# Cordless robotic pool cleaner: product brief

**Who and why**
Owners of private in-ground pools want a clean floor, walls and waterline without a hose or a trailing cable. They lift the cleaner in, leave it, and empty it afterwards.

**What it must do**
- Clean a pool of up to 70 m² on one charge.
- Travel at 9 m/min or more.
- Notice a wall or obstacle before touching it.
- Draw at least 300 L/min against a loss of 0.05 bar.
- Hold 3.5 litres of dirt and catch grains from 100 µm.
- Run 4 h in its lightest mode, at a mean of 44 W.

**Handling**
- At most 480 mm long, 440 wide and 290 high.
- At most 10.5 kg dry.
- Lifted out by one handle with water still inside: 160 N.
- Empty of free water within 10 s of lifting.
- The dirt is emptied without tools. Hair can be cleared from the scrubbing parts without tools.

**Environment and safety**
- IP68 to 3 m, in chlorinated or salt water; left in the sun between runs.
- Fingers can't reach moving pump parts, even with the cleaner opened for emptying.
- Stops by itself out of water.

**Must fit**
- Our stock charger: 25.2 V, 2.5 A, sealed two-pole M12 plug. The battery is 22.2 V nominal. Full charge within 4 h.

**Business**
- 20,000 a year.
- Factory cost, parts and assembly: €160 at most.
- Processes and suppliers are open.

The designer's answer:

## What the pool asks for

Three cases set the loads:

- **On a wall**, the machine must press itself on and carry its own weight in water.
- **At 3 m**, every dry space sees 0.029 MPa.
- **At the handle**, 160 N is 9.2 kg of machine (90 N) plus about 7 litres of water.

Energy is 4 h × 44 W = 176 Wh. Twelve 21700 cells of 4.5 Ah as 6S2P give 22.2 V × 9 Ah = 200 Wh and suit the charger. Cells of 4 Ah would give 178 Wh, 1 % to spare, and miss the 4 h as they age.

## Layout

| Question | Chosen | Alternative | Why it loses |
|---|---|---|---|
| Running gear | Two toothed tracks, steered by speed difference | Four wheels | On a step's edge the hull, 14 mm up, grounds between the axles; a track bears there |
| Brush drive | Geared to the track motors | Two brush motors | Two more gearmotors, drivers and seal carriers, and four more lip seals, against a €160 aim |
| Dry space | One box for battery, board and motors | A capsule for each motor and the battery | Four housings to seal, with wet power leads between them |
| Wet bearings | Plastic bushes | Stainless ball bearings | Eight places to fill; they cost more and dislike grit |
| Filter | Basket lifted out from above | Bag under the floor | The machine must be turned over |

## Holding on to a wall

One axial pump draws from the floor and blows out at the top, so its jet also presses the machine down. At an estimated 350 L/min through a 66 mm outlet the jet runs at 1.7 m/s: 5.8 kg/s × 1.7 = 10 N.

Foam floats high up and a steel weight low down trim the machine to about 3.5 N in water. The brushes take an estimated 3 N of the pressing force. The tracks then need a friction coefficient of 3.5 / 7 = 0.5 on a wet wall. This is the design's most uncertain number.

## One motor a side for track and brush

A 12-tooth pinion turns a 30-tooth idler on the wheel's axle. The idler turns the 12-tooth gear of the front roller, and that gear drives a 54-tooth ring inside the drive wheel. Brush and wheel turn the same way, so the brush sweeps dirt back towards the inlet.

- Speed: 115 rpm / 4.5 = 25.6 rpm; × 0.42 m round the wheel = 10.7 m/min.
- Torque: 1 N m × 4.5 × 0.78 for three wet meshes = 3.5 N m, or 52 N of track pull, 67 mm from the axle.
- Need: out of water, half the weight at a friction of 0.8 gives 36 N. The track slips before the motor stalls, and the rest is for clogged brushes.

The rear brushes turn with the tracks' rear wheels.

The track is plain TPU, 43 mm wide, moulded 6 mm shorter than its path for about 25 N of tension. It has no tensioner and no cords, which saves parts. The price is that creep can't be adjusted out.

## Overhung wheels in wet bushes

The drive wheel runs on a post of the side plate, over a polyethylene sleeve. At the current limit, 4.6 N m gives 69 N of track pull and 91 N of tooth force, 160 N at most. Over 23.5 × 23 mm that is 0.3 MPa.

The roller gear's bush works harder: about 220 N on 15 × 12 mm is 1.2 MPa at 0.09 m/s. It will wear first, and is a pressed-in part.

## Water in at the floor, out at the top

Water enters a 160 × 25 mm slot at about 1.5 m/s between soft skirts that end 6 mm above the floor. It rises through a flap into the basket, then passes 180 µm and 80 µm mesh in six windows. The hull round the basket is the pump's suction chamber. A soft seal round the inlet's throat keeps dirty water from passing the basket by.

The propeller has 70 mm diameter and 43 mm pitch. At 3,000 rpm it would move 2.15 m/s × 3,660 mm² = 470 L/min without slip; 300 leaves a third for slip.

Thirty-eight fins under the duct, a ring welded to their lower ends and a grille screwed to the deck keep fingers out. A small child's test finger is 5.6 mm thick, so no gap is wider than 5 mm; gaps of 8 to 9 mm would stop only an adult's. The fins are 24 mm deep, so that about 5,000 mm² stays open to the water, but the grille is 6 % less open than with rings 8 mm apart. With the grille off, the propeller lifts out for clearing.

## One dry box

The box has three shaft exits, each with two lip seals, and one cover on a 3 mm cord squeezed to 2.3 mm. At 3 m the water presses the cover on with 208 × 132 mm × 0.029 MPa = 0.8 kN. Three deep ribs on the cover carry pump and duct. An estimated 0.6 mm of sag there eats into the propeller's 1 mm tip gap.

The pump motor sits in an aluminium cup in the stream, which carries off its heat. A relief valve opens at 0.35 bar if a cell fails.

## Materials and processes at 20,000 a year

This volume pays for moulds, so most shapes are drafted and drawn in one direction, with slides where side holes, hooks or the chassis's flanks need them.

| Pieces | Material | Process |
|---|---|---|
| Chassis, fascia, shell, grip, lid, grille, side plates and covers | ASA, for sun | Injection moulding |
| Handle pocket | PC-ABS | Injection moulding |
| Box, cover, seal carriers, window, pod, light lenses | PC, stiff and weldable | Injection moulding |
| Gears, wheels, dividers, latch | Acetal | Injection moulding |
| Bushes | HDPE | Injection moulding |
| Tracks; brushes, skirts, throat seal | TPU; TPE | Injection moulding |
| Impeller, duct, guard ring | PP-GF30 | Injection moulding |
| Basket, cover, filter frames | PP | Injection moulding |
| Roller cores and plugs, battery clamp | ABS | Injection moulding |
| Pump housing | Aluminium A380 | Die casting, reamed, powder-coated |
| Roller shafts | Stainless 316 hexagon bar | Sawn, turned |
| Pinion sleeves | Stainless steel | Sintered |
| Electrodes | Titanium | Cold headed |
| Flaps, meshes, foam pads | Silicone, fabric, foam | Die cutting |

Bought: motors, battery, lip seals, O-rings, M8 connectors, valve, button, charging socket, sonars, laser ranger and screws.

## Leads that never cross a joint

Motor and battery leads stay inside the box. Five jacketed leads plug into sealed M8 sockets in its cover and run to the sensor pod, two lights, button and charging socket. Pole counts differ by function, so only the two lights can be swapped. A branch of the button's lead feeds the rear sonar on the plug's free poles, which saves a sixth lead and socket. That sonar is 14 mm thick, to pass through the button's hole and nut.

## Building and service

1. Build the box with battery, motors and board, close it and leak-test it as a unit. Add duct, impeller and floats.
2. Lower it into the chassis, which by then carries the fascia with pod and lights, the button with the rear sonar, and the charging socket. Fit the side plates, which pick up the seal carriers, and only then tighten the box from below.
3. Plug in the leads, drop in the basket, and screw on the shell with handle and lid.
4. Fit dividers, roller cores, shafts and brushes, then gears, wheels, tracks and covers.

The owner lifts one latch, opens the lid and pulls out the basket. The brushes unhook by hand.

## Check against the brief

- **70 m² on a charge:** met on paper. All motors at rated current draw 115 W, so 1.7 h. 10.7 m/min over 0.26 m of brush is 2.8 m²/min, or about 290 m² without overlap.
- **9 m/min:** met, 10.7 at rated speed.
- **Wall and obstacle sensing:** two sonars and a laser ranger look ahead, and a third sonar in the rear panel looks back, as the machine would otherwise reverse blind; to be tested. The rear beam is only about 30° wide, and the front ones are narrower, so a thin thing in line with a track may escape them. That stays open until sonars nearer the tracks are added.
- **300 L/min at 0.05 bar:** estimated at 350; to be tested.
- **3.5 L of dirt:** met, about 4 L. **100 µm:** met, 80 µm mesh.
- **4 h at 44 W:** met on paper. It holds only with the pump slowed, to a speed still to be worked out. At half the flow the jet's 2.5 N is less than the brushes take, so the machine would keep to the floor. The battery's 200 Wh leaves 24 Wh for ageing, enough until 12 % is lost and the pack must be replaced. The 4.5 Ah cells cost more than 4 Ah ones and charge for longer.
- **Size:** met, 429 × 399 × 260 mm against 480 × 440 × 290.
- **10.5 kg:** met by estimate, 9.2 kg.
- **160 N at the handle:** to be tested.
- **Drained in 10 s:** nine ports of 21 × 14 mm should need about 5 s; to be tested.
- **Tool-free emptying and hair clearing:** met for basket and brushes. The propeller needs a screwdriver.
- **IP68 to 3 m:** to be tested, with the tip gap at depth.
- **Sun and pool water:** mostly ASA outside; ageing to be tested, and so is corrosion of the pump housing's bare bore in salt water.
- **Fingers:** met for test fingers of 12 mm and, for a small child, 5.6 mm, as no gap at the fins or in the grille is wider than 5 mm. The flow and wall grip this costs are to be tested, for at 300 L/min the jet gives only 5 kg/s × 1.46 m/s = 7.3 N, and the tracks need a friction coefficient of 3.5 / (7.3 − 3) = 0.8. A wet wall can't be relied on for that, so the floats must grow: at 2 N in water the tracks would need 0.5.
- **Stops out of water:** two electrodes sense it; to be tested.
- **Charger:** fits. 9 Ah / 2.5 A is 3.6 h plus the tail; 4 h to be tested. The tail has only 24 minutes, and the diode in the charging line draws it out. If it takes longer, the buyer must be asked for a stronger charger.
- **€160:** not costed; parts and assembly must be priced before moulds are ordered. Shared drive motors, one box, plastic bushes and the plain track serve it.
- **Wall grip, bush wear and track creep:** to be tested first. A track that creeps slack will need cords or a tensioner.

design.py (build123d, millimetres) builds the pieces and their assembly, and ends with product, the parts list, where each made piece names the folder of its shop programs. Its other words: bodies: what moves as one, the first standing still; joins: how the copies of a body hold; joints: a tree, each at 0 in the pose drawn; after: joints that move first; holds_by: the pair that keeps a setting, or hand, or load; stops: copies that meet at the end of a range; couples: gears, screws, belts and cables; rolls: how it runs on the floor; springs: their two ends; cables: drawn only; order: each copy with the way it comes from, and how far; show: about six seconds of the product at work; comes_out: pulls right out; along: threaded on before the wire is fixed; limbs: a latch, tab or flap that bends as part of its piece; yearly: how many are made in a year; spec: the ratings, loads, sizes and flows of such a product; drives: what moves each axis. Part 1 of 4:

FILE: design.py
"""Cordless tracked pool cleaner. x runs across, y to the rear, z up; the front axle stands at y = 0, and heights count from under the tracks."""

import functools
import math

from build123d import *


# ---- Mouldings
WALL, TUB = 2.5, 3  # the second is the wall of the chassis
RIB = 1.6
DRAFT = 1.0  # degrees, on walls
FINE = 0.6  # degrees, on ribs, bosses and bores
SEAM = 0.3  # gap between neighbouring mouldings
LAP, LAP_H = 1.5, 2.5  # the shell's lip seats in a rebate this far behind the skin, and this deep
SIDES = (1, -1)
# thread-forming screws: pilot hole, clearance hole, boss
BIG = (3.4, 4.6, 8.0)  # 4.2 mm
MEDIUM = (2.8, 3.9, 7.0)  # 3.5 mm
SMALL = (2.3, 3.2, 6.0)  # 2.9 mm

# ---- Tracks and wheels
TRACK_X, TRACK_W = 175.5, 43
TRACK_PITCH, TRACK_TEETH, STAGGER = 10, 96, 0.25  # each row of teeth lies this much of a pitch off the cleats, one ahead and one behind, so that the belt has no undercut
DRIVE_TEETH, REAR_TEETH = 42, 21
BELT, BELT_INSIDE = 3, 2  # thickness, and how much of it lies inside the pitch line
TOOTH_H, TOOTH_ROOT, TOOTH_TIP, TOOTH_INSET = 2.2, 4, 2.6, 2.8  # the teeth end short of the belt's edges, and of the side cover
CLEAT_H = 3.5
STRETCH, TRACK_MIDDLE = 0.0065, 133  # the track is moulded, and drawn, 6 mm shorter than its path, about this y; stretched on, it has the wheels' pitch and 25 N of tension
GUIDE_W = 4  # rib on the wheels that runs between the two rows of teeth
WHEELBASE = 319
DRIVE_R, REAR_R = (n * TRACK_PITCH / math.tau for n in (DRIVE_TEETH, REAR_TEETH))
AXLE_Z, REAR_Z = (r + BELT - BELT_INSIDE + CLEAT_H for r in (DRIVE_R, REAR_R))
RUN_SLOPE = 2 * math.degrees(math.atan((DRIVE_R - REAR_R) / WHEELBASE))  # of the upper run
WHEEL_X, WHEEL_WEB = (155.5, 192.5), 3  # inner and outer face; the outer one leaves the cover 2 mm, for the give of the axle post
COVER_X, COVER_H, COVER_GAP, COVER_BEVEL = 194.5, 5, 5, 4.1  # the gap lies between the pitch line and the cover's rim
DISH, DISH_R = 0.8, (51, 17)  # in the cover, over the front and the rear axle

# ---- Wet gears: pinion, idler, roller gear, ring in the drive wheel
MODULE, PRESSURE, BACKLASH, SHIFT = 2, 20, 0.3, 0.3
PINION_TEETH, IDLER_TEETH, RING_TEETH = 12, 30, 54
CENTRES = MODULE * (PINION_TEETH + IDLER_TEETH) / 2
GEAR_X, GEAR_W, GEAR_GAP = 155, 8, 1.8  # inner face of the first plane of gears, width, gap to the second plane
ROLLER_ANGLE = 228  # of the front roller about the front axle, from +y towards +z
ROLLER_Y, ROLLER_Z = CENTRES * math.cos(math.radians(ROLLER_ANGLE)), AXLE_Z + CENTRES * math.sin(math.radians(ROLLER_ANGLE))
JOURNAL, BUSH_D, BUSH_L, BUSH_FLANGE = 15, 19, 12, 1.5
AXLE_D, AXLE_END, CAP_R = 20, 187, 17  # moulded post of the drive wheel, and its cap
AXLE_BUSH_D, AXLE_FLANGE_D, AXLE_KEY = 23.5, 31, (3, 13)  # the bush on that post; its key's diameter, and distance from the axis
HUB_X, PINION_X, MOTOR_SHAFT_END = 132, 125, 143  # where the hubs end, and the motor's shaft
SHAFT_D, SHAFT_FLATS, FLAT_L = 8, 6, 18.3  # of all three motors: two flats, 6 across
SEAT_LAND, PINION_SLEEVE = 6, (1.55, 12)  # the straight part of the impeller's bore; wall and length of the steel sleeve in a pinion
SHOULDER, END_FLOAT = (5, 6), 1  # of the pinion's screw, on which its web floats this far each way
NOSE_D, NOSE_X = 20, 118.5  # the seal carrier's nose, and where the side plate's socket for it begins
PLATE_X = (150.5, 153.2)  # faces of a side plate
PLATE_SCREWS = [(8, 114), (32, 40), (150, 80), (150, 30), (256, 48)]  # y, z
PLATE_BOSS_X = 157
POST_PAD, POST_RING, POST_RIB, POST_RIB_X = (114, 154), (75, 165.5), 2.2, 135  # round the axle post: diameter and outer face of a pad and of a ring; the ribs' thickness, and their end behind the cheek
TOWERS, TOWER_X, HOOK_SPAN, HOOK_W = (98, 215), 184, 24, 12  # where the side cover snaps in
PLAY = 0.3  # of wet bearings, on the diameter

# ---- Rollers
ROLLER_IN, ROLLER_OUT = 1.5, 129  # ends of a brush's sleeve; its fins run on over the end disc
FINS, FLAPS, FIN_T, SLIT = 20, 7, 1.4, 1.2
FIN_BEND = 2
FRONT_BRUSH_R, REAR_BRUSH_R = (round(z + FIN_BEND, 1) for z in (ROLLER_Z, REAR_Z))
TABS, FIRST_TAB, TAB_PITCH, TAB_SLOT = 7, 13, 17, (3.2, 8.8)  # along the sleeve's seam
SLEEVE_R, CORE_R, DISC_R = 29, 26.5, 31.5
HEX, SHAFT_TIP, SHAFT_END = 8, 6, 152  # hexagon shaft: across flats, inner journal, outer end
COLLAR_X, NECK_D, NECK_L = 7.5, 7.4, (3, 14)  # a neck behind the shaft's inner end: where it begins, its diameter, its straight and its whole length
FINGER_L, FINGER_T, FINGER_BORE, FINGER_SLOT, FINGER_ROOM = (11, 16), 1.3, 7.7, 1.2, 0.5  # the plug's fingers that lie in it: sloping and whole length, thickness, and bore, slots and room at their tips
DIVIDER_R, DIVIDER_T, DIVIDER_HUB = 30, 2, 9
FLOOR_Z = 14  # underside of the chassis
INNER_FLOOR = FLOOR_Z + TUB
FOOT_REACH, FOOT_DROP, FOOT_HOLE_X = 56, REAR_Z - FLOOR_Z, 7.5  # the divider's foot under the floor, from the roller's axis
FOOT_W, KNEE_T, KNEE_RISE, HEAD_ROOM = 24, 3.9, 14, 3.8  # the foot runs on round the floor's edge as a knee, and is thinner only round its screws' heads
TUNNEL_R, TUNNEL_X, TUNNEL_Z = 43.5, 134, 91  # the hollow that each roller turns in

# ---- Skin. A ring is the right half of a spline's control polygon, from the front round to the rear.
SHELL_RINGS = (
    [(45, -67, 112), (100, -67, 112), (136, -66, 112), (160, -54, 112), (169, -16, 112), (169, 60, 112), (167, 160, 112), (164, 262, 112), (163, 328, 112), (125, 346, 112), (45, 347, 112)],
    [(45, -49, 166), (100, -48.5, 166), (135, -47, 166), (156, -35, 166), (165, 0, 160), (165, 60, 148), (164, 160, 140), (162, 258, 140), (161, 322, 140), (123, 339, 140), (45, 340, 140)],
    [(45, -23, 211), (95, -23, 211), (125, -19, 211), (148, -5, 209), (158, 24, 202), (160.5, 70, 189), (161, 160, 170), (160, 252, 165), (158, 314, 165), (120, 331, 165), (45, 332, 165)],  # the crease over the wings
    [(45, 3, 254), (74, 3, 254), (94, 9, 254), (110, 26, 254), (126, 56, 254), (144, 98, 254), (152, 160, 254), (146, 215, 254), (139, 263, 254), (105, 280, 254), (45, 281, 254)],
)
RIM_RING = [(45, -58.5, 131), (85, -57.5, 131), (105, -55, 142), (124, -49, 158), (143, -43, 166), (157, -32, 162), (164.5, 0, 153), (166, 50, 142), (165.5, 120, 125), (165, 160, 114), (163.5, 190, 129), (159, 235, 164), (158.5, 270, 164), (156, 311, 163), (120, 329, 163), (45, 330, 163)]
NECK_RING = [(45, -58, 118), (85, -57, 118), (105, -54, 125), (126, -46, 136), (141, -37, 144), (149, -27, 146), (150, 0, 144), (150, 50, 133), (150, 120, 120), (150, 160, 110), (150, 190, 103), (150, 235, 102), (150, 275, 102), (149.5, 312, 102), (116, 326, 102), (45, 327, 102)]
FOOT_RING = [(x, y, FLOOR_Z) for x, y in ((45, -54), (85, -53), (104, -49), (124, -40), (138, -32), (147, -24), (148, 0), (148, 50), (148, 120), (148, 160), (148, 190), (148, 235), (148, 273), (147.5, 309), (114, 323), (45, 324))]
SEAM_SIDE = [(-90, 169), (-44, 169, 40), (162, 120, 24), (237, 171.5, 22), (370, 166)]  # y, z, radius
SEAM_FRONT = [(97, 144, 28), (135, 167, 34), (190, 172)]  # x, z, radius
CROWN_X = (30, 72, 94, 122, 146, 180)
CROWN_ROWS = {  # y: heights of the top at CROWN_X
    -30: (234, 234, 232.5, 231.5, 230, 225), 10: (238, 238, 237, 236, 234, 226), 50: (243.5, 243.5, 242.5, 240, 230.5, 220), 90: (246, 246, 243.5, 242, 231.5, 215),
    130: (244, 244, 238, 236, 231, 215), 170: (241, 242, 233, 230, 227, 212), 210: (238, 240, 229, 227, 224, 209), 250: (234, 236, 224, 224, 220, 206),
    290: (221, 221, 220.5, 220, 215, 203), 330: (210, 210, 210, 209, 207, 199)}
DECK_Z, DECK_SLOPE = 234.5, 4.6  # the flat deck under the lid: height at y = 0, degrees down to the rear
LID_PLAN = [(73, 52, 6), (126, 84, 30), (185, 116), (185, 380)]  # x, y, radius
SPLIT_Y = -14  # between fascia and chassis, behind the cheeks

# ---- Fascia
CHEEK, CHEEK_X = [(110, 57.5), (135, 58), (152, 62)], 150.3  # x and radius about the front axle; outer face
CHEEK_SCOOP = [(130, 98), (145, 109), (144, 92)]  # x, z
PANEL_Y = -47
RECESS_MOUTH, RECESS_FLOOR = [(93, 131.5, 8), (138, 85), (126, 80)], [(88, 129.5, 8), (130, 84), (120, 80)]  # x, z, radius
WINDOW_Z, WINDOW_W, WINDOW_H = 114, 121, 27
SONAR_X, SONAR_D, LASER_X = (26, 47), 19, (-38, -45.5)
LIGHT_FROM, LIGHT_TO, LIGHT_W = (98.5, -56, 135.5), (141, -37.5, 159), 5
LIGHT_DEPTH, LIGHT_BOARD = 5.5, (50, 8, 1)  # the lens's flange behind the face; length, width, thickness
LIGHT_BACK, POTTING, LIGHT_LEAD = LIGHT_DEPTH + 3, 5.5, (4.8, 1.2, 3.5)  # back of the board, resin over it, place and diameter of the lead
RANGER, RANGER_GASKET, LASER_D = (14.4, 9, 11), (17, 10, 2.5), 5  # laser module, and the foam that the window squeezes by a third
FASCIA_SCREWS, FASCIA_BOSS_Y = [(90, 103), (112, 127)], -24  # x, z
POD_Y, POD_EAR_X, POD_EAR_Y = -20, 73, -35  # back of the sensor pod, and its ears
SENSOR_BOARD, SENSOR_BOARD_Y, SENSOR_HOLES, POD_SPOUT_X = (112, 24, 1.6), -30, (-52, 9), -14
FLANK_RIBS = [((216, 124), (254, 150)), ((222, 110), (274, 152)), ((244, 110), (292, 146))]  # y, z

# ---- Handle, latch, lid and outlet
FRONT_SLOPE, HANDLE_Y, HANDLE_Z = 31, -23, 211  # the shell's front leans back from the vertical; top edge of the opening
HANDLE_TOP, HANDLE_BOTTOM, HANDLE_H = 101.5, 79, 35.5  # half widths, and height along the slope
WELL_X, WELL_Y, WELL_Z = 86, (16, 54), 226  # finger well behind the grip
LIP_X, LIP_Y, LIP_Z = 93, -22.6, (205, 208.5)  # the grip's rounded lip: half width, nose, underside and the shell's edge over it
LIP_SCREW, LIP_RIBS, LIP_RIB_Z = (76, 0, 224), (-60, -20, 20, 60), 222
POCKET_ROWS = [(178, 78, 22), (208, 104, 63), (215, 105, 69)]  # z, half width, y of the back
POCKET_SCREWS = [(112, 24), (112, 52)]
LATCH_Y, LATCH_Z, LATCH_X, LATCH_ARM_X, LATCH_SWING = 60.5, 237.5, 51.5, 23, 20  # pivot, half width, hooks, degrees
PADDLE_Y, PADDLE_Z = (50, 68.5), (241.5, 244)
CATCH_Y, TRAY_Z = 59.5, (230.3, 232.3)  # the deck's edge that the hooks hold; floor of the latch's tray
SPRING_X, SPRING_Y, SPRING_D, SPRING_WIRE, SPRING_FREE = 40, 66.3, 4.6, 0.5, 12
HINGE_X, HINGE_Y, HINGE_Z, KNUCKLE, LID_SWING = 32, 311.5, 216, 5.4, 100  # five knuckles a side, at this pitch
PIN_D, PIN_SEAT, PIN_PLAY, KNURL = 3, 3.04, 0.3, (3.24, 3.6)  # the knurl's diameter and length
LATCH_PIN_X, LATCH_PIN_L, HINGE_PIN_L = 44, 12, 26
PUMP_Y, OUTLET_D = 114, 70
OUTLET_TOP, OUTLET_TILT = 254.5, 6.5  # height at the pump's axis, degrees down to the rear
OUTLET_PLAN = [(27, -38.5, 8), (43, -12, 14), (43, 12, 14), (24, 39, 8)]  # about the pump's axis
GRILLE_Z, GRILLE_SCREW = (229.5, 231, 233.5), (42, 14)  # foot of the tube and faces of its ears

# ---- Chassis
CHIMNEYS, CHIMNEY_WALL = [(128, 8, 198), (118, 283, 188)], 2.3  # x, y, top: hollow posts for the shell's screws, which a driver reaches past the rollers' fins
BOX_FEET = [(84, 38), (84, 130)]
INLET, THROAT_Z, THROAT_SEAL_Z, SNORKEL_GAP = (160, 25), 38, 30, 6  # the basket's riser stands this far outside the inlet
SKIRT_Y, SKIRT_SCREWS, SKIRT_H = 21, (-75, 0, 75), 8  # each side of the inlet
SKIRT_BAR, SKIRT_COLLAR = (176, 8.6, 2), (6.4, 2.05)  # the collars let the bar squeeze the skirt's foot by 18 %
DRAIN_X, DRAIN_Y, DRAIN_Z, DRAIN_FLAP, FLAP_HOLE = 53, 260, 103, (76, 26, 1.5), 3  # two at the floor's rear edge and one in the rear panel: lowest when it hangs by its handle
DRAIN_PORT, DRAIN_PITCH, DRAIN_STUDS, DRAIN_STUD_Y = (21, 14), 23.5, (-30, 0, 30), -9.5  # nine ports let 8 litres out in about 5 seconds
FLAP_STUD, BAR_W, BAR_T = 3.3, 5.8, 1.5  # a flap is stretched over studs, and a bar is welded on them
PIP_Y = 140  # where the chassis is gated
WEIGHT_Y, WEIGHT, WEIGHT_HOLE_X = 69.5, (270, 20, 5), 100
REAR_PANEL_Y, REAR_PANEL_Z, BUTTON_X, BUTTON_RISE = 321, 125, 22, 4
REAR_SONAR_D = 14  # between button and charging socket; it hangs on the button's lead, and passes through the button's hole and nut

# ---- Sealed box
BOX_X, BOX_Y, BOX_Z, BOX_WALL = 100, (22, 146), (28, 116), 3.5  # inside at the rim; underside and rim
FLANGE_W, FLANGE_T, FLANGE_SCREW, CORD, GROOVE = 14.5, 4.2, 10.5, 3, (2, 6, 2.3)  # groove: from, to (from the inside wall), depth; it stands on the full flange
DOME_Z = 131
MOTOR_X, MOTOR_D, MOTOR_L, MOTOR_PCD = 111, 32, (38, 42), 26  # face; gearbox and motor
PILOT_D, PILOT_H = 16, 1.5  # centring boss of all three motors
SEAL_D, SEAL_W = 16, 5  # 8 x 16 x 5 lip seals, two on each shaft
CARRIER_T, CARRIER_SCREW, CARRIER_RING = 3.5, (12, 22.5), (35.5, 1.5)
PUMP_Z, PUMP_D, PUMP_L, PUMP_PCD, PUMP_SHAFT = 168, 50, 62, 36, 38
HOUSING_SPIGOT, HOUSING_FLANGE, HOUSING_SCREW, HOUSING_RING = 57.2, (68.4, 4), (29, 24), (60, 2)  # of the pump's housing: diameters, x and y, bore and cord
IMPELLER_R, BLADES, BLADE_PITCH, BLADE_SPAN, BLADE_T = 35, 3, 43, 92, 2.6  # about 350 L/min against 5 kPa, at 3000 rpm and 0.2 N m
DUCT_Z, DUCT_LEG, DUCT_FOOT_Z, DUCT_PILOT = (184, 228.8), (51, 20), 152, 10
GUARD_FINS, GUARD_Z = 38, 160  # round the duct's mouth, and their lower end; no gap is wider than 5 mm, for a small child's finger
GUARD_RING = (33.5, 42, 2)  # under the fins: radii and thickness
BATTERY, BATTERY_Y, PAD_T = (130, 75, 45), 103, 4  # twelve 21700 cells
CLAMP_Z, CLAMP_LEGS, CLAMP_FOOT_Z = 90.5, [(80, 72), (80, 132)], 41
MAIN_BOARD, BOARD_Y, BOARD_Z, BOARD_HOLE = (160, 58, 1.6), 55.5, 100, (75.5, 24.5)
DRIVER_X, DRIVER_Y = {"right": 46, "left": -22, "pump": -56}, 5  # on the main board
PHASE_PLUG, HALL_PLUG, BATTERY_PLUG, ELECTRODE_PLUG = (-6, 15), (8, 14.5), (69, 14), (8, 23)  # the first two from their driver; five more stand under the cover's sockets
SOCKETS_X, SOCKET_Y, SOCKET_THREAD, SOCKET_FACE, SOCKET_TAIL, PLUG_L = (-70, -35, 0, 35, 70), 42, 10, 8, 7, 26  # M8 sockets in the cover: button, light, pod, light, charger
ELECTRODE_X, ELECTRODE_Y, ELECTRODE_Z, ELECTRODE = 34, 66, 153, (4, 34, 7, 2)  # shank d and length, head d and height
VALVE_Y, COVER_RIB_X = 64, 17.5
BEAM_T, BEAM_H, CROSS_BEAM_Y = 2.6, 20, 77  # deep ribs on the cover: one under each pair of the duct's legs, and one across, ahead of the pump
FLOAT, FLOAT_X, FLOAT_Y, FLOAT_POST = (58, 80, 70), 100, 106, (-18, 24)  # size, middle, posts from the middle

# ---- Filter basket
BASKET, BASKET_Y, BASKET_Z, BASKET_WALL = (244, 104, 178), 217, 25, 2  # at its floor
SNORKEL_Z, INLET_FLAP, FLAP_PEGS, FLAP_PEG_Y = 44, (166, 35, 1), (-66, -22, 22, 66), -12.5
PANEL, PANEL_X, PANEL_Z, PANEL_WINDOW, PANEL_PEG = (86, 156, 2), 57, 83, (68, 136), (39.5, 74.5)
MESH = (75, 143, 0.3)
CATCH_DROP, CATCH_W, CATCH_PAD, GRIP_X, GRIP_H = 13, 26, (18, 12), 45, 21  # a pad is pressed through a window in the wall


# ---------------------------------------------------------------- sketching aids
def tan(degrees):
    return math.tan(math.radians(degrees))


def polar(r, degrees):
    return r * math.cos(math.radians(degrees)), r * math.sin(math.radians(degrees))


def both(half):
    """A symmetric outline from its right half."""
    return [*half, *[(-p[0], *p[1:]) for p in reversed(half)]]


def oblong(u0, u1, v0, v1, r=0.0):
    return [(u0, v0, r), (u1, v0, r), (u1, v1, r), (u0, v1, r)]


def outline(corners, inset=0.0):
    """A closed wire through corners (u, v) or (u, v, radius), moved inward by inset."""
    if sum(a[0] * b[1] - a[1] * b[0] for a, b in zip(corners, [*corners[1:], corners[0]])) < 0:
        corners = corners[::-1]
    arcs = []
    for a, p, b in zip([corners[-1], *corners], corners, [*corners[1:], corners[0]]):
        u, v = Vector(p[0] - a[0], p[1] - a[1]).normalized(), Vector(b[0] - p[0], b[1] - p[1]).normalized()
        turn = math.atan2(u.cross(v).Z, u.dot(v))
        inward = Vector(-(u + v).Y, (u + v).X).normalized() / math.cos(turn / 2)
        corner = Vector(p[0], p[1]) + inward * inset
        r = max(p[2] - math.copysign(1, turn) * inset, 0.3) if len(p) > 2 and p[2] else 0
        reach = r * abs(math.tan(turn / 2))
        arcs.append((corner - u * reach, corner + inward * math.copysign(r, turn) * (1 - math.cos(turn / 2)), corner + v * reach))
    edges = []
    for arc, following in zip(arcs, [*arcs[1:], arcs[0]]):
        if (arc[0] - arc[2]).length > 1e-6:
            edges.append(Edge.make_three_point_arc(*arc))
        edges.append(Edge.make_line(arc[2], following[0]))
    return Wire(edges)


def prism(corners, start, end, draft=0.0, inset=0.0, on=Plane.XY):
    """The outline drawn from height start to end above a plane, narrowing on its way by the draft."""
    first = Pos(0, 0, start) * outline(corners, inset)
    if not draft:
        return on * Solid.extrude(Face(first), (0, 0, end - start))
    return on * Solid.make_loft([first, Pos(0, 0, end) * outline(corners, inset + abs(end - start) * tan(draft))], ruled=True)


def peg(d, start, end, at=(0, 0), draft=FINE, on=Plane.XY):
    """A boss or core pin of diameter d at height start, narrowing towards end by the draft."""
    base, length = Plane((*at, start), x_dir=(1, 0, 0), z_dir=(0, 0, end - start)), abs(end - start)
    return on * (Solid.make_cone(d / 2, d / 2 - length * tan(draft), length, base) if draft else Solid.make_cylinder(d / 2, length, base))


def rib(a, b, start, end, thick=RIB, draft=FINE, on=Plane.XY):
    """A drafted rib from point a to point b, as thick as given at its root."""
    across = Vector(a[1] - b[1], b[0] - a[0]).normalized() * thick / 2
    return prism([(p[0] + s * across.X, p[1] + s * across.Y) for p, s in ((a, -1), (b, -1), (b, 1), (a, 1))], start, end, draft, on=on)


def turned(profile):
    """A body of revolution about z from (radius, height) points."""
    return Solid.revolve(Face(Wire.make_polygon([(r, 0, z) for r, z in profile])), 360, Axis.Z)


def hexagon(flats):
    return [polar(flats / math.sqrt(3), 60 * k) for k in range(6)]


FRONT = Plane((0, 0, 0), x_dir=(1, 0, 0), z_dir=(0, -1, 0))  # u = x, v = z, heights run forward
SIDE = Plane.YZ  # u = y, v = z, heights run along +x
DECK = Plane((0, 0, DECK_Z), x_dir=(1, 0, 0), z_dir=(0, tan(DECK_SLOPE), 1))
SLOPE = Plane((0, HANDLE_Y, HANDLE_Z), x_dir=(1, 0, 0), z_dir=(0, -1, tan(FRONT_SLOPE)))


def deck_z(y):
    return DECK_Z - y * tan(DECK_SLOPE)


# ---------------------------------------------------------------- the skin, each body moved inward by inset
def ring(points, inset=0.0, lift=0.0):
    half = [(0, *points[0][1:]), *points, (0, *points[-1][1:])]
    moved = []
    for a, p, b in zip(half, half[1:], half[2:]):
        way = Vector(p[0] - a[0], p[1] - a[1]).normalized() + Vector(b[0] - p[0], b[1] - p[1]).normalized()
        moved.append(Vector(p) + Vector(-way.Y, way.X).normalized() * inset + Vector(0, 0, lift))
    moved = [Vector(0, moved[0].Y, moved[0].Z), *moved, Vector(0, moved[-1].Y, moved[-1].Z)]
    knots = [0] * 3 + list(range(len(moved) - 2)) + [len(moved) - 3] * 3
    return Wire([Edge.make_bspline(moved, knots, 3), Edge.make_bspline([Vector(-p.X, p.Y, p.Z) for p in reversed(moved)], knots, 3)])


@functools.cache
def white_skin(inset=0.0):
    """Front, wings, flanks and rear of the shell: it flows up to the crease and runs straight above it."""
    rings = [ring(points, inset, -0.3 * inset) for points in SHELL_RINGS]
    return Solid(Shell([*Shell.make_loft(rings[:3]).faces(), *Shell.make_loft(rings[2:], ruled=True).faces(), Face(rings[0]), Face(rings[-1])])).fix()


@functools.cache
def crown(inset=0.0):
    """All that lies under the top: deck, shoulders and the hump of the lid."""
    sections = []
    for y, heights in CROWN_ROWS.items():
        line = [(x, y, z - inset) for x, z in both(list(zip(CROWN_X, heights))[::-1])]
        top = Edge.make_bspline(line, [0] * 3 + list(range(len(line) - 2)) + [len(line) - 3] * 3, 3)
        sections.append(top)
    return Solid.extrude(Shell.make_loft([Wire([s]) for s in sections]).face(), (0, 0, -130))


@functools.cache
def upper_body(inset=0.0):
    """Shell and lid as one."""
    with BuildPart() as body:
        add(white_skin(inset))
        add(prism(oblong(-175, 175, -29, 329), 190, 270).cut(crown(inset)), mode=Mode.SUBTRACT)
    return body.part


@functools.cache
def grey_skin(inset=0.0):
    """Chassis and fascia as one, running on above the seam: tub, neck and the rim that overhangs the tracks."""
    top = ring([(x, y, 185) for x, y, _ in RIM_RING], inset - 0.8)
    return Solid.make_loft([ring(FOOT_RING, inset, inset), ring(NECK_RING, inset, 0.6 * inset), ring(RIM_RING, inset, 0.6 * inset), top], ruled=True)


@functools.cache
def above_seam(lift=0.0):
    """All that lies above the seam between the grey and the white."""
    with BuildPart() as above:
        add(prism([*SEAM_SIDE, (370, 300), (-90, 300)], -220, 220, inset=lift, on=SIDE))
        add(prism(both([*SEAM_FRONT, (190, 290)]), 100, 20, inset=lift, on=FRONT))
    return above.part


def rebate(inset=0.0):
    """Inside the top edge of chassis and fascia, for the shell's lip."""
    return grey_skin(LAP + inset).intersect(above_seam(-LAP_H)).solid()


def lip_room():
    """What lies inside the shell's lip, narrowing upward until the leaning wall takes over."""
    return Solid.make_loft([ring(RIM_RING, TUB, -8), ring([(x, y, 260) for x, y, _ in RIM_RING], TUB + 2)], ruled=True)


def bay(grow=0.0, floor=None, flare=6):
    """The room of the lid, above the deck."""
    return prism(both(LID_PLAN), -grow if floor is None else floor, 50, -flare, -grow, on=DECK)


def well(grow=0.0, bottom=WELL_Z - 5):
    """The finger well between the grip and the latch."""
    return prism(oblong(-WELL_X, WELL_X, *WELL_Y, 14), 250, bottom, 4, -grow)


def handle_opening():
    """Through the sloping front, bevelled above and at both sides; its upper edge ends in a flat land, over the grip."""
    def section(height, top, side):
        return Pos(0, 0, height) * outline(both([(HANDLE_BOTTOM - side, -HANDLE_H - 0.65 * height, 14), (HANDLE_TOP - side - 0.6 * top, -top, 1)]))
    land = prism(oblong(-LIP_X - SEAM, LIP_X + SEAM, LIP_Y - 3, LIP_Y + 3), LIP_Z[0], LIP_Z[1])
    return (SLOPE * Solid.make_loft([section(3, -3, -3), section(-5, 6, 5)], ruled=True)).fuse(land)


def cheek(inset=0.0):
    """The right cheek, round about the front axle."""
    profile = [(0, CHEEK[0][0] + inset), *[(r - inset, x + inset * (x < TUNNEL_X)) for x, r in CHEEK], (0, CHEEK[2][0])]
    drum = Plane((0, 0, AXLE_Z), x_dir=(0, 1, 0), z_dir=(1, 0, 0)) * turned(profile)
    return drum.cut(prism(oblong(CHEEK_X - inset - 0.15, 170, 0, 150), 0, 70, -FINE, on=FRONT))


def recess(grow=0.0):
    """The sunken panel that holds the sensor window."""
    return FRONT * Solid.make_loft([Pos(0, 0, 60) * outline(both(RECESS_MOUTH), -grow), Pos(0, 0, -PANEL_Y - grow) * outline(both(RECESS_FLOOR), -grow)], ruled=True)


def mouth(grow=0.0):
    """The opening for the front rollers, between the cheeks."""
    return prism(both([(TUNNEL_X + 22, 0), (TUNNEL_X, 56, 40), (TUNNEL_X, TUNNEL_Z - 3), (TUNNEL_X - 3, TUNNEL_Z)]), 70, 0, DRAFT, -0.4 - grow, on=FRONT)


LIGHT = Plane((Vector(LIGHT_FROM) + Vector(LIGHT_TO)) / 2, x_dir=Vector(LIGHT_TO) - Vector(LIGHT_FROM), z_dir=Vector(0, 1, 0) - Vector(0, 1, 0).project_to_line(Vector(LIGHT_TO) - Vector(LIGHT_FROM)))
LIGHT_L = (Vector(LIGHT_TO) - Vector(LIGHT_FROM)).length


def light_bar(grow=0.0, back=LIGHT_DEPTH):
    """The right light strip, about its own plane, where it passes through the fascia; it widens towards the back."""
    ends = [Pos(0, 0, w) * outline(oblong(-LIGHT_L / 2 - 0.03 * w, LIGHT_L / 2 + 0.36 * w, -LIGHT_W / 2 - 0.02 * w, LIGHT_W / 2 + 0.02 * w), -grow) for w in (-6, back)]
    return Solid.make_loft(ends, ruled=True)


def tunnel(grow=0.0, rear=False):
    """The hollow of the chassis that a pair of rollers turns in."""
    y, z, way = (WHEELBASE, REAR_Z, -1) if rear else (ROLLER_Y, ROLLER_Z, 1)
    top = TUNNEL_Z - ROLLER_Z - 1
    corners = [(-60, top), (20, top, 20), (TUNNEL_R, 22, 30), (TUNNEL_R + 1.2, -45), (-60, -45)]
    return prism([(y + way * p[0], z + p[1], *p[2:]) for p in corners], -200, 200, inset=-grow, on=SIDE)


REAR_PANEL = Plane((0, REAR_PANEL_Y, REAR_PANEL_Z), x_dir=(-1, 0, 0), z_dir=(0, 1, -tan(DRAFT)))


@functools.cache
def chassis_body(inset=0.0):
    """The chassis as a solid, running on above the seam."""
    with BuildPart() as body:
        add(grey_skin(inset))
        add(prism(oblong(-200, 200, -100, SPLIT_Y + 1.3 * inset), TUNNEL_Z - 5, 200, FINE * inset / TUB), mode=Mode.SUBTRACT)
        add([tunnel(inset), tunnel(inset, rear=True)], mode=Mode.SUBTRACT)
        add(prism([(-50, -50), (50, -50), (45, 22, 6), (-45, 22, 6)], -inset, 15, -4, -inset, on=REAR_PANEL), mode=Mode.SUBTRACT)
    return body.part


def pocket_body(inset=0.0, top=0.0):
    """The scoop behind the handle, running on through the shell's front."""
    rows = [(POCKET_ROWS[0][0] + inset, POCKET_ROWS[0][1] + 0.9 * inset, POCKET_ROWS[0][2] + inset), POCKET_ROWS[1], (POCKET_ROWS[2][0] + top, *POCKET_ROWS[2][1:])]
    return Solid.make_loft([Pos(0, 0, z) * outline([(-x, -70), (x, -70), (x, y, 22), (-x, y, 22)], 1.3 * inset) for z, x, y in rows], ruled=True)


@functools.cache
def fascia_body(inset=0.0):
    """The fascia as a solid, running on above the seam and, when inset, behind the split."""
    with BuildPart() as body:
        add(grey_skin(inset))
        add(prism(oblong(-200, 200, -100, 0), 76 + inset, 200), mode=Mode.INTERSECT)
        add([cheek(inset), cheek(inset).mirror(Plane.YZ)])
        add(prism(oblong(-200, 200, SPLIT_Y + 2 * inset - SEAM, 100), 0, 200), mode=Mode.SUBTRACT)
        add([recess(inset), mouth(inset)], mode=Mode.SUBTRACT)
    return body.part


def teardrop(gap):
    """The track's pitch line, moved inward by gap, as a wire about the front axle: u runs to the rear axle."""
    span = math.hypot(WHEELBASE, AXLE_Z - REAR_Z)
    front, rear = [(c + a, b) for c, r in ((0, DRIVE_R), (span, REAR_R)) for a, b in [polar(r - gap, 90 - RUN_SLOPE / 2)]]
    return Wire([Edge.make_three_point_arc(front, (gap - DRIVE_R, 0), (front[0], -front[1])), Edge.make_line((front[0], -front[1]), (rear[0], -rear[1])),
                 Edge.make_three_point_arc((rear[0], -rear[1]), (span + REAR_R - gap, 0), rear), Edge.make_line(rear, front)])


def teardrop_body(*levels):
    """A solid through teardrops at (gap, height)."""
    return Solid.make_loft([Pos(0, 0, z) * teardrop(gap) for gap, z in levels], ruled=True)


OUTLET = Plane((0, PUMP_Y, OUTLET_TOP), x_dir=(1, 0, 0), z_dir=(0, tan(OUTLET_TILT), 1))


def outlet_body(inset=0.0):
    """The raised collar of the outlet, running down into the lid."""
    spread = [(x * 1.52, y * 1.1 if y < 0 else y * 1.45, r + 6) for x, y, r in OUTLET_PLAN]
    return OUTLET * Solid.make_loft([Pos(0, 0, -inset) * outline(both(OUTLET_PLAN), 0.8 * inset), Pos(0, 0, -17 - inset) * outline(both(spread), 0.8 * inset)], ruled=True)


# ---------------------------------------------------------------- tracks, wheels and gears; each is built about z, which points outward
def on_track(s):
    """Place (y, z) and outward direction of the pitch line, s along it from the top of the drive wheel, forward and round."""
    front, rear = DRIVE_R * math.radians(180 + RUN_SLOPE), REAR_R * math.radians(180 - RUN_SLOPE)
    s %= front + rear + 2 * WHEELBASE
    if s < front + WHEELBASE:
        centre, r, angle, run = (0, AXLE_Z), DRIVE_R, 90 - RUN_SLOPE + math.degrees(min(s, front) / DRIVE_R), max(s - front, 0)
    else:
        s -= front + WHEELBASE
        centre, r, angle, run = (WHEELBASE, REAR_Z), REAR_R, 270 + math.degrees(min(s, rear) / REAR_R), max(s - rear, 0)
    return tuple(c + a + b for c, a, b in zip(centre, polar(r, angle), polar(run, angle + 90))), angle


FIRST_TOOTH = DRIVE_R * math.radians(ROLLER_ANGLE - 90 + RUN_SLOPE)
REAR_TURN = on_track(FIRST_TOOTH + 44 * TRACK_PITCH)[1]  # a tooth that lies on the rear wheel


def track_places(offset=0.0):
    """One for each pitch, with x pointing outward."""
    return [Location((*at, 0), angle) for at, angle in (on_track(FIRST_TOOTH + (k + offset) * TRACK_PITCH) for k in range(TRACK_TEETH))]


TOOTH = [(-BELT_INSIDE + 0.5, -TOOTH_ROOT / 2), (-BELT_INSIDE + 0.5, TOOTH_ROOT / 2), (-BELT_INSIDE - TOOTH_H, TOOTH_TIP / 2), (-BELT_INSIDE - TOOTH_H, -TOOTH_TIP / 2)]


def make_track():
    """An endless belt: two rows of teeth inside, stepped cleats with bevelled ends outside."""
    half, outside = TRACK_W / 2, BELT - BELT_INSIDE
    with BuildPart() as cleat:
        with BuildSketch():
            Polygon((0, -4), (outside + 1.4, -3.4), (outside + 1.6, -0.6), (outside + CLEAT_H, -0.2), (outside + CLEAT_H, 2.2), (0, 3.4), align=None)
        extrude(amount=half, both=True)
        add(prism([(-1, -half), (outside + 0.5, -half + 0.3), (6, -half + 4), (6, half - 4), (outside + 0.5, half - 0.3), (-1, half)], -6, 6, on=FRONT), mode=Mode.INTERSECT)
    with BuildPart() as track:
        level = Location((0, AXLE_Z, 0), -RUN_SLOPE / 2)
        add(level * teardrop_body((-outside, -half), (-outside, half)))
        add(level * teardrop_body((BELT_INSIDE, -half), (BELT_INSIDE, half)), mode=Mode.SUBTRACT)
        teeth = [place * prism(TOOTH, s * (GUIDE_W / 2 + 0.5), s * (half - TOOTH_INSET)) for s in SIDES for place in track_places(s * STAGGER)]
        add(teeth + [place * cleat.part for place in track_places()[1::2]])
        scale(by=1 - STRETCH, about=(TRACK_MIDDLE, 0, 0))
    return track.part


def involute(teeth, shift, thinner, tip, root):
    """The outline of a spur gear, with a tooth on +x."""
    pitch = MODULE * teeth / 2
    base = pitch * math.cos(math.radians(PRESSURE))
    unrolled = lambda r: math.sqrt(max((r / base) ** 2 - 1, 0)) - math.acos(min(base / r, 1))
    thick = MODULE * (math.pi / 2 + 2 * shift * tan(PRESSURE)) - thinner
    half = lambda r: math.degrees(thick / (2 * pitch) + unrolled(pitch) - unrolled(r))
    start = max(base, root)
    radii = [start + (tip - start) * f for f in (0, 0.15, 0.4, 0.7, 1)]
    edges = []
    for k in range(teeth):
        at, following = 360 * k / teeth, 360 * (k + 1) / teeth
        edges += [Edge.make_spline([Vector(polar(r, at - half(r))) for r in radii]), Edge.make_three_point_arc(polar(tip, at - half(tip)), polar(tip, at), polar(tip, at + half(tip))),
                  Edge.make_spline([Vector(polar(r, at + half(r))) for r in reversed(radii)]),
                  Edge.make_three_point_arc(polar(start, at + half(start)), polar(root, (at + following) / 2), polar(start, following - half(start)))]
    return Face(Wire(edges))


def spur(teeth, shift):
    pitch = MODULE * teeth / 2
    return involute(teeth, shift, BACKLASH / 2, pitch + MODULE * (0.9 + shift), pitch - MODULE * (1.25 - shift))


TAB_Z = [FIRST_TAB + k * TAB_PITCH for k in range(TABS)]


def make_brush(tip=FRONT_BRUSH_R):
    """A mat with slit fins, wrapped round the core. Tabs of its two edges lie in turn along the seam, on +x, and hook into the core's slots;
    four are raised for the fingers, so that it unhooks without a tool. Moulded curled, not flat"""
    sleeve, length = ROLLER_OUT - ROLLER_IN, HUB_X - ROLLER_IN
    flap, half = (length + SLIT) / FLAPS, TAB_PITCH / 2
    reach, gap, edge = 1.8, 1, TAB_SLOT[0] / 2 - 0.05  # a tab's end beyond the seam's middle, the seam, where a hook bears
    with BuildPart() as brush:
        with BuildSketch():
            Circle(SLEEVE_R)
            with PolarLocations(0, FINS, 180 / FINS):
                Polygon((SLEEVE_R - 1, -FIN_T / 2 - 0.2), (tip, -FIN_T / 2 + 0.2), (tip, FIN_T / 2 - 0.2), (SLEEVE_R - 1, FIN_T / 2 + 0.2), align=None)
            Circle(CORE_R - 0.6, mode=Mode.SUBTRACT)  # stretched round the core
        extrude(amount=length)
        add(peg(2 * (DISC_R + SEAM), sleeve, length, draft=0), mode=Mode.SUBTRACT)
        with BuildSketch(*[Plane.XY.offset(k * flap - SLIT) for k in range(1, FLAPS)]):
            Circle(tip + 1)
            Circle(SLEEVE_R + 1.5, mode=Mode.SUBTRACT)
        extrude(amount=SLIT, mode=Mode.SUBTRACT)
        ends = [0, *[z + half for z in TAB_Z[:-1]], sleeve]
        seam = [oblong((-1) ** k * reach, (-1) ** k * (reach + gap), *ends[k:k + 2]) for k in range(TABS)] + [oblong(-reach - gap, reach + gap, z - gap / 2, z + gap / 2) for z in ends[1:-1]]
        add([prism(corners, CORE_R - 2, SLEEVE_R + 1, on=SIDE) for corners in seam], mode=Mode.SUBTRACT)
        add([prism(oblong(-reach - 0.4, reach, z - 7, z + 7), SLEEVE_R - 1, SLEEVE_R + 1.8, on=SIDE) for z in TAB_Z[::2]])
        for k, z in enumerate(TAB_Z):  # the stretch draws each hook under its side of the slot
            under = CORE_BORE / 2 - (z + 4) * tan(FINE) - 0.2
            hook = [(CORE_R, 0.6), (under - 1.8, 0.6), (under - 1.8, -edge), (under - 0.8, -edge - 0.8), (under, -edge - 0.8), (under, -edge), (CORE_R, -edge)]
            add(prism([(u, (-1) ** k * v) for u, v in hook], z - 4, z + 4))
    return brush.part


def make_rear_brush():
    return make_brush(REAR_BRUSH_R)


def toothed_rim(teeth, inside):
    """A wheel's rim about z = 0, the middle of the track: grooves for both rows of teeth, and the guide rib between them."""
    r = teeth * TRACK_PITCH / math.tau - BELT_INSIDE
    root = r - TOOTH_H - 0.2
    groove = [(r + 0.6, -TOOTH_ROOT / 2 - 0.6), (r + 0.6, TOOTH_ROOT / 2 + 0.6), (root, TOOTH_TIP / 2 + 0.25), (root, -TOOTH_TIP / 2 - 0.25)]
    with BuildPart() as rim:
        ends = [x - TRACK_X for x in WHEEL_X]
        add(turned([(inside + 0.22, ends[0]), (r - 0.22, ends[0]), (r, 0), (r - 0.22, ends[1]), (inside + 0.22, ends[1]), (inside, 0)]))
        for s in SIDES:
            with PolarLocations(0, teeth, s * STAGGER * 360 / teeth):
                add(prism(groove, s * GUIDE_W / 2, s * 22, -FINE), mode=Mode.SUBTRACT)
    return rim.part


def make_drive_wheel():
    """Four ribbed spokes, the ring gear inside the rim, a hub that runs on the axle's bush"""
    inside, web = DRIVE_R - BELT_INSIDE - TOOTH_H - 2.3, WHEEL_WEB / 2
    pitch = MODULE * RING_TEETH / 2
    ring_face = -web - GEAR_W
    with BuildPart() as wheel:
        add(toothed_rim(DRIVE_TEETH, inside))
        add([peg(2 * inside + 1, -web, web, draft=0), peg(2 * (pitch + MODULE * (1.15 + SHIFT) + 1.9), -web, ring_face)])
        with BuildSketch(Plane.XY.offset(-web)):
            add(involute(RING_TEETH, SHIFT, -BACKLASH / 2, pitch + MODULE * (1.15 + SHIFT), pitch - MODULE * (0.7 - SHIFT)), rotation=180 / RING_TEETH)
        extrude(amount=-GEAR_W, mode=Mode.SUBTRACT)
        add([peg(AXLE_BUSH_D + 7, 0, x - TRACK_X) for x in (GEAR_X + GEAR_W + 0.3, AXLE_END - 0.3)])
        with PolarLocations(0, 4):
            add([rib((13, v), (inside + 0.5, v), 0, 8) for v in (-5, 5)])
        with PolarLocations(0, 4, 45):
            add(prism([(18, 0, 5), (44, -25, 4), (51, 0, 30), (44, 25, 4)], -web, web), mode=Mode.SUBTRACT)
        add(peg(axle_d(GEAR_X + GEAR_W, AXLE_BUSH_D) + PLAY, GEAR_X + GEAR_W - TRACK_X, 15), mode=Mode.SUBTRACT)
    return wheel.part


def axle_d(x, d=AXLE_D):
    """The axle post and its bush narrow outward by their draft."""
    return d - 2 * (x - GEAR_X) * tan(FINE)


def hub(end):
    """The journal of a pinion or wheel, from its shoulder at z = 0 inward to x = end."""
    tip = JOURNAL / 2 - (GEAR_X - end - 0.6) * tan(FINE)
    return turned([(0, 0), (JOURNAL / 2, 0), (tip, end - GEAR_X + 0.6), (tip - 0.6, end - GEAR_X), (0, end - GEAR_X)])


def screw_seat(floor, top, hole=4.4, well=8.6):
    """The hollow over a web at z = floor, with the hole for the M4 screw that holds a hub on its shaft."""
    return [peg(hole, floor - 5, floor + 1, draft=0), peg(well, floor, top + 1, draft=-FINE), peg(12.6, 3, top + 1, draft=-FINE)]


def make_rear_wheel():
    """: its hub runs in the side plate and takes the rear roller's shaft."""
    inside, middle = REAR_R - BELT_INSIDE - TOOTH_H - 2.3, TRACK_X - GEAR_X
    with BuildPart() as wheel:
        with Locations((0, 0, middle)):
            add(toothed_rim(REAR_TEETH, inside))
            Cylinder(inside + 0.5, WHEEL_WEB)
            with PolarLocations(17.5, 6):
                Cylinder(4, WHEEL_WEB, mode=Mode.SUBTRACT)
        add([peg(19, middle, 0), hub(HUB_X)])
        add([prism(hexagon(HEX + 0.05), SHAFT_END - GEAR_X, HUB_X - GEAR_X, -FINE), *screw_seat(0, middle + 2)], mode=Mode.SUBTRACT)
    return wheel.part


ROLLER_GEAR_Z = (1, 2 * GEAR_W + GEAR_GAP - 1)  # ends of its teeth


def make_roller_gear():
    """Its inner half meshes with the idler, its outer half with the ring"""
    start, top = ROLLER_GEAR_Z
    with BuildPart() as gear:
        with BuildSketch(Plane.XY.offset(start)):
            add(spur(PINION_TEETH, SHIFT))
        extrude(amount=top - start)
        add([hub(HUB_X), peg(BUSH_D, start, 0, draft=10)])
        add([prism(hexagon(HEX + 0.05), SHAFT_END - GEAR_X, HUB_X - GEAR_X, -FINE), *screw_seat(0, top)], mode=Mode.SUBTRACT)
    return gear.part


def flatted(start, end, grow=0.05, draft=0.0):
    """A motor's shaft with its two flats across x, grown all round."""
    flats = oblong(-SHAFT_FLATS / 2, SHAFT_FLATS / 2, -9, 9)
    return peg(SHAFT_D + 2 * grow, start, end, draft=draft).intersect(prism(flats, start, end, draft, -grow)).solid()


PINION_WEB = (MOTOR_SHAFT_END + END_FLOAT - GEAR_X, MOTOR_SHAFT_END + SHOULDER[1] - END_FLOAT - GEAR_X)


def make_pinion_sleeve():
    """Sintered steel, moulded into a pinion. It slides on the flats of the motor's shaft"""
    wall, length = PINION_SLEEVE
    with BuildPart() as sleeve:
        add(flatted(PINION_WEB[0], PINION_WEB[0] - length, 0.05 + wall))
        add(flatted(PINION_WEB[0], PINION_WEB[0] - length), mode=Mode.SUBTRACT)
    return sleeve.part


def make_pinion():
    """Its long hub runs in the side plate's bush, and is moulded round the sleeve"""
    wall, length = PINION_SLEEVE
    mouth, foot = PINION_X - GEAR_X, PINION_WEB[0] - length
    with BuildPart() as gear:
        with BuildSketch():
            add(spur(PINION_TEETH, SHIFT))
        extrude(amount=GEAR_W)
        add(hub(PINION_X))
        add([flatted(PINION_WEB[0], foot, 0.05 + wall), peg(SHAFT_D + 0.4, foot, mouth, draft=-6), *screw_seat(PINION_WEB[1], GEAR_W, SHOULDER[0] + 0.5, 9.6)], mode=Mode.SUBTRACT)
    return gear.part


def make_idler():
    """Runs loose on the axle's bush"""
    with BuildPart() as gear:
        with BuildSketch():
            add(spur(IDLER_TEETH, -SHIFT))
        extrude(amount=GEAR_W)
        for face, floor in ((0, GEAR_W / 2 - 1.25), (GEAR_W, GEAR_W / 2 + 1.25)):
            add(turned([(AXLE_BUSH_D / 2 + 3, face), (AXLE_BUSH_D / 2 + 3.1, floor), (24.3, floor), (24.4, face)]), mode=Mode.SUBTRACT)
        add(peg(AXLE_BUSH_D + PLAY, 0, GEAR_W), mode=Mode.SUBTRACT)
    return gear.part


def bush_key(face, play=0.0, at=(0, 0), on=Plane.XY):
    return prism(oblong(at[0] + BUSH_D / 2 - 0.6, at[0] + BUSH_D / 2 + 0.7, at[1] - 1, at[1] + 1), face, face - 2.2 - play, FINE, -play, on)


def make_bush():
    """Pressed into a side plate; a key stops it turning, and the gear's shoulder holds its flange"""
    bore, taper = (JOURNAL + PLAY) / 2, BUSH_L * tan(FINE)
    with BuildPart() as bush:
        add(turned([(bore - taper - 0.02, -BUSH_L), (BUSH_D / 2 - 0.6, -BUSH_L), (BUSH_D / 2 - taper + 0.01, 0.8 - BUSH_L), (BUSH_D / 2, 0), (BUSH_D / 2 + 2, 0), (BUSH_D / 2 + 2, BUSH_FLANGE), (bore + 0.5, BUSH_FLANGE), (bore, BUSH_FLANGE - 0.5)]))
        add(bush_key(0))
    return bush.part


def make_axle_bush():
    """The wearing sleeve of idler and drive wheel: pressed on the side plate's post, keyed to the plate, and shut in by the hub cap"""
    length, root, tip = AXLE_END - PLATE_X[1], axle_d(PLATE_X[1] + BUSH_FLANGE, AXLE_BUSH_D) / 2, axle_d(AXLE_END - 0.6, AXLE_BUSH_D) / 2
    with BuildPart() as bush:
        add(turned([(0, 0), (AXLE_FLANGE_D / 2, 0), (AXLE_FLANGE_D / 2, BUSH_FLANGE), (root, BUSH_FLANGE), (tip, length - 0.6), (tip - 0.6, length), (0, length)]))
        add(peg(AXLE_KEY[0], 0, -2.4, (AXLE_KEY[1], 0), 3))
        add(peg(axle_d(PLATE_X[1]) - 0.08, 0, length), mode=Mode.SUBTRACT)
    return bush.part


def make_hub_cap():
    """Keeps the drive wheel and its bush on the post"""
    with BuildPart() as cap:
        Cylinder(CAP_R, WALL, align=(Align.CENTER, Align.CENTER, Align.MIN))
        chamfer(cap.edges().group_by(Axis.Z)[-1], 0.8)
        Hole(BIG[1] / 2)
    return cap.part


CORE_L = HUB_X - ROLLER_IN
CORE_BORE = 2 * (CORE_R - 1.8)  # at its open end
PLUG_D, PLUG_FLANGE = CORE_BORE - 0.24, 1.2  # leaves a gap for the cement


def tab_slots():
    return [prism(oblong(-TAB_SLOT[0] / 2, TAB_SLOT[0] / 2, z - TAB_SLOT[1] / 2, z + TAB_SLOT[1] / 2), CORE_R - 4, CORE_R + 1, -FINE, on=SIDE) for z in TAB_Z]


def make_roller_core():
    """A tube, open at its inner end, with the end disc, a hexagon hub and a row of slots for the brush's tabs."""
    disc = ROLLER_OUT - ROLLER_IN + 0.2
    with BuildPart() as core:
        add(turned([(0, PLUG_FLANGE), (CORE_R, PLUG_FLANGE), (CORE_R, disc), (DISC_R, disc), (DISC_R, CORE_L - 0.8), (DISC_R - 0.5, CORE_L - 0.3), (12, CORE_L - 0.3), (11.7, CORE_L), (0, CORE_L)]))
        add([peg(CORE_BORE, 0, disc), *tab_slots()], mode=Mode.SUBTRACT)
        add(peg(14, disc, disc - 14))
        with PolarLocations(0, 4, 45):
            add(rib((6, 0), (CORE_R - 2, 0), disc, disc - 10))
        add(prism(hexagon(HEX - 0.08), CORE_L, disc - 14, -FINE), mode=Mode.SUBTRACT)
        with BuildSketch(Plane.XY.offset(disc)):  # slots that let the water out
            with PolarLocations(19, 4):
                Rectangle(3, 9)
        extrude(amount=3, mode=Mode.SUBTRACT)
    return core.part

PLUG_WEB, PLUG_BORE, PLUG_DOME = DIVIDER_HUB / 2 + 1 - ROLLER_IN, 2 * HEX / math.sqrt(3) + 0.06, (11, 9)  # the last are the dome's inside radii, at its foot and its top
FINGER_TIP = COLLAR_X + FINGER_ROOM - ROLLER_IN
FINGER_KNEE, FINGER_ROOT = (FINGER_TIP + length for length in FINGER_L)
PLUG_TOP = FINGER_ROOT + 6


def plug_bore():
    """The shaft's way through a plug: a lead-in, the bore that centres it, and the cone between the fingers."""
    r = lambda z: PLUG_BORE / 2 + (z - FINGER_ROOT) * tan(FINE)
    return turned([(0, FINGER_TIP), (FINGER_BORE / 2, FINGER_TIP), *[(r(z), z) for z in (FINGER_KNEE, PLUG_TOP - 2.5)], (PLUG_BORE / 2 + 1.2, PLUG_TOP), (0, PLUG_TOP)])


def make_roller_plug():
    """Cemented into the core's inner end, up to its flange. Its round bore centres the core on the shaft's corners, at any angle.
    Four fingers under its dome snap in behind the shaft's collar, and so keep the shaft, with its wheel or gear, from sliding out"""
    foot, top = PLUG_DOME
    with BuildPart() as plug:
        add([peg(PLUG_D, 0, PLUG_WEB + 2), peg(2 * CORE_R - 1.4, 0, PLUG_FLANGE)])
        add([turned([(0, PLUG_WEB), (foot + 2, PLUG_WEB), (top + 1.8, FINGER_ROOT + 2), (0, FINGER_ROOT + 2)]), peg(14, FINGER_ROOT + 2, PLUG_TOP)])
        add([peg(CORE_BORE - 4, 0, PLUG_WEB, draft=DRAFT), turned([(0, PLUG_WEB), (foot, PLUG_WEB), (top, FINGER_ROOT), (0, FINGER_ROOT)])], mode=Mode.SUBTRACT)
        add(turned([(0, FINGER_TIP), (FINGER_BORE / 2 + FINGER_T, FINGER_TIP), (PLUG_BORE / 2 + FINGER_T - 0.1, FINGER_KNEE), (PLUG_BORE / 2 + FINGER_T, FINGER_ROOT), (0, FINGER_ROOT)]))
        with PolarLocations(0, 2, 0, 180):
            add(rib((-7, 0), (7, 0), FINGER_ROOT, FINGER_TIP, FINGER_SLOT, -FINE), mode=Mode.SUBTRACT)
        add(plug_bore(), mode=Mode.SUBTRACT)
    return plug.part


SHAFT_START, SHAFT_SHOULDER = 0.3, DIVIDER_HUB / 2 + 0.3
SHAFT_TAP, SHAFT_HOLE = 9, 13  # depths for the M4 screw
SHAFT_CORNER, SHAFT_CHAMFER = HEX / math.sqrt(3) + 0.1, 0.8


def make_roller_shaft():
    """Hexagon bar with a journal, a collar and a neck at its inner end, tapped at its outer end; z is the distance from the robot's middle"""
    corner, bevel = SHAFT_CORNER, SHAFT_CHAMFER
    with BuildPart() as shaft:
        with BuildSketch(Plane.XY.offset(SHAFT_START)):
            RegularPolygon(HEX / 2, 6, major_radius=False)
        extrude(amount=SHAFT_END - SHAFT_START)
        add(turned([(0, SHAFT_START), (SHAFT_TIP / 2 - 0.4, SHAFT_START), (SHAFT_TIP / 2, SHAFT_START + 0.4), (SHAFT_TIP / 2, SHAFT_SHOULDER), (corner - bevel, SHAFT_SHOULDER), (corner, SHAFT_SHOULDER + bevel),
                    (corner, COLLAR_X), (NECK_D / 2, COLLAR_X), (NECK_D / 2, COLLAR_X + NECK_L[0]), (corner, COLLAR_X + NECK_L[1]),
                    (corner, SHAFT_END - bevel), (corner - bevel, SHAFT_END), (2, SHAFT_END), (2, SHAFT_END - SHAFT_TAP), (1.65, SHAFT_END - SHAFT_TAP), (1.65, SHAFT_END - SHAFT_HOLE), (0, SHAFT_END - SHAFT_HOLE - 0.6)]), mode=Mode.INTERSECT)
    return shaft.part


def make_divider():
    """The dark disc between two rollers: it bears both shafts, and its foot is screwed under the floor. x points to the chassis, y up."""
    wall, heel, top, sole = TUNNEL_R - SEAM, FOOT_REACH + 7, 0.03 - FOOT_DROP, -FOOT_DROP - KNEE_T
    knee = [(wall, top + KNEE_RISE), (wall - 1.2, top + KNEE_RISE), (wall - KNEE_T, top + 4), (wall - KNEE_T, sole, 4), (FOOT_REACH - HEAD_ROOM, sole), (FOOT_REACH - HEAD_ROOM, top), (wall, top, 1)]
    with BuildPart() as divider:
        with BuildSketch():
            Circle(DIVIDER_R)
            Polygon((10, 20), (wall - 0.6, 0), (wall - 0.6, sole + 1.5), (wall - KNEE_T, sole), (5, -DIVIDER_R + 1), align=None)
        extrude(amount=DIVIDER_T / 2, both=True)
        for s in SIDES:
            add(peg(12, 0, s * DIVIDER_HUB / 2))
            add([prism(shape, 0, s * FOOT_W / 2, FINE) for shape in (knee, oblong(FOOT_REACH - 7, heel, -FOOT_DROP - WALL - 0.1, top))])
            add(prism(oblong(FOOT_REACH - 7, heel, sole, top), 0, s * (FOOT_HOLE_X - HEAD_ROOM), FINE))
        Cylinder((SHAFT_TIP + PLAY) / 2, DIVIDER_HUB, mode=Mode.SUBTRACT)
        with BuildSketch(Plane.XZ.offset(FOOT_DROP - 1)):
            with Locations(*[(FOOT_REACH, s * (FOOT_HOLE_X + 4)) for s in SIDES]):
                SlotCenterToCenter(8, MEDIUM[1], rotation=90)
        extrude(amount=WALL + 2, mode=Mode.SUBTRACT)
    return divider.part


CENTRE_LINE = Plane((0, 0, AXLE_Z), x_dir=(0, *polar(1, -RUN_SLOPE / 2)), z_dir=(1, 0, 0))  # from the front axle to the rear axle
BUSHES = [(ROLLER_Y, ROLLER_Z), (CENTRES, AXLE_Z), (WHEELBASE, REAR_Z)]  # y, z
BUSH_BOSS = BUSH_D + 5.4


def tower(u, inset=0.0, start=PLATE_X[1] - 1):
    return prism(oblong(u - 15, u + 15, -21, 21, 6), start, TOWER_X - inset, 2, inset, on=CENTRE_LINE)


def axle_post(inset=0.0, start=PLATE_X[1]):
    return peg(axle_d(start) - 2 * inset, start, AXLE_END - inset, (0, AXLE_Z), on=SIDE)


def post_stiffeners():
    """They keep the axle post upright under the track's pull: outside, a pad and a ring that joins the screws' bosses; inside, a frame from the post to the roller's bush."""
    inner, outer = PLATE_X
    (pad_d, pad_x), (ring_d, ring_x), axle, r = POST_PAD, POST_RING, (0, AXLE_Z), AXLE_D / 2
    seats = [peg(d + 0.6, outer - 1, pad_x, at, -FINE, SIDE) for d, at in ((AXLE_FLANGE_D, axle), *[(BUSH_D + 4, at) for at in BUSHES[:2]])]
    gears = [peg(MODULE * (PINION_TEETH + 4), outer - 1, ring_x, at, -FINE, SIDE) for at in BUSHES[:2]]
    pad = peg(pad_d, outer - 1, pad_x, axle, on=SIDE).cut(*seats)
    hoop = peg(ring_d + POST_RIB, outer - 1, ring_x, axle, on=SIDE).cut(peg(ring_d - POST_RIB, outer - 1, ring_x, axle, -FINE, SIDE), *gears)
    frame = [((-r, ROLLER_Z), (-r, AXLE_Z + 15)), ((r, ROLLER_Z - 10), (r, AXLE_Z - 7)), ((-r, AXLE_Z + r), (-3, AXLE_Z + r)), ((-r, AXLE_Z - r), (r, AXLE_Z - r)), ((ROLLER_Y + BUSH_D / 2, ROLLER_Z), (r, ROLLER_Z))]
    return [*pad.solids(), *hoop.solids(), *[rib(*ends, inner + 1, POST_RIB_X, POST_RIB, on=SIDE) for ends in frame]]
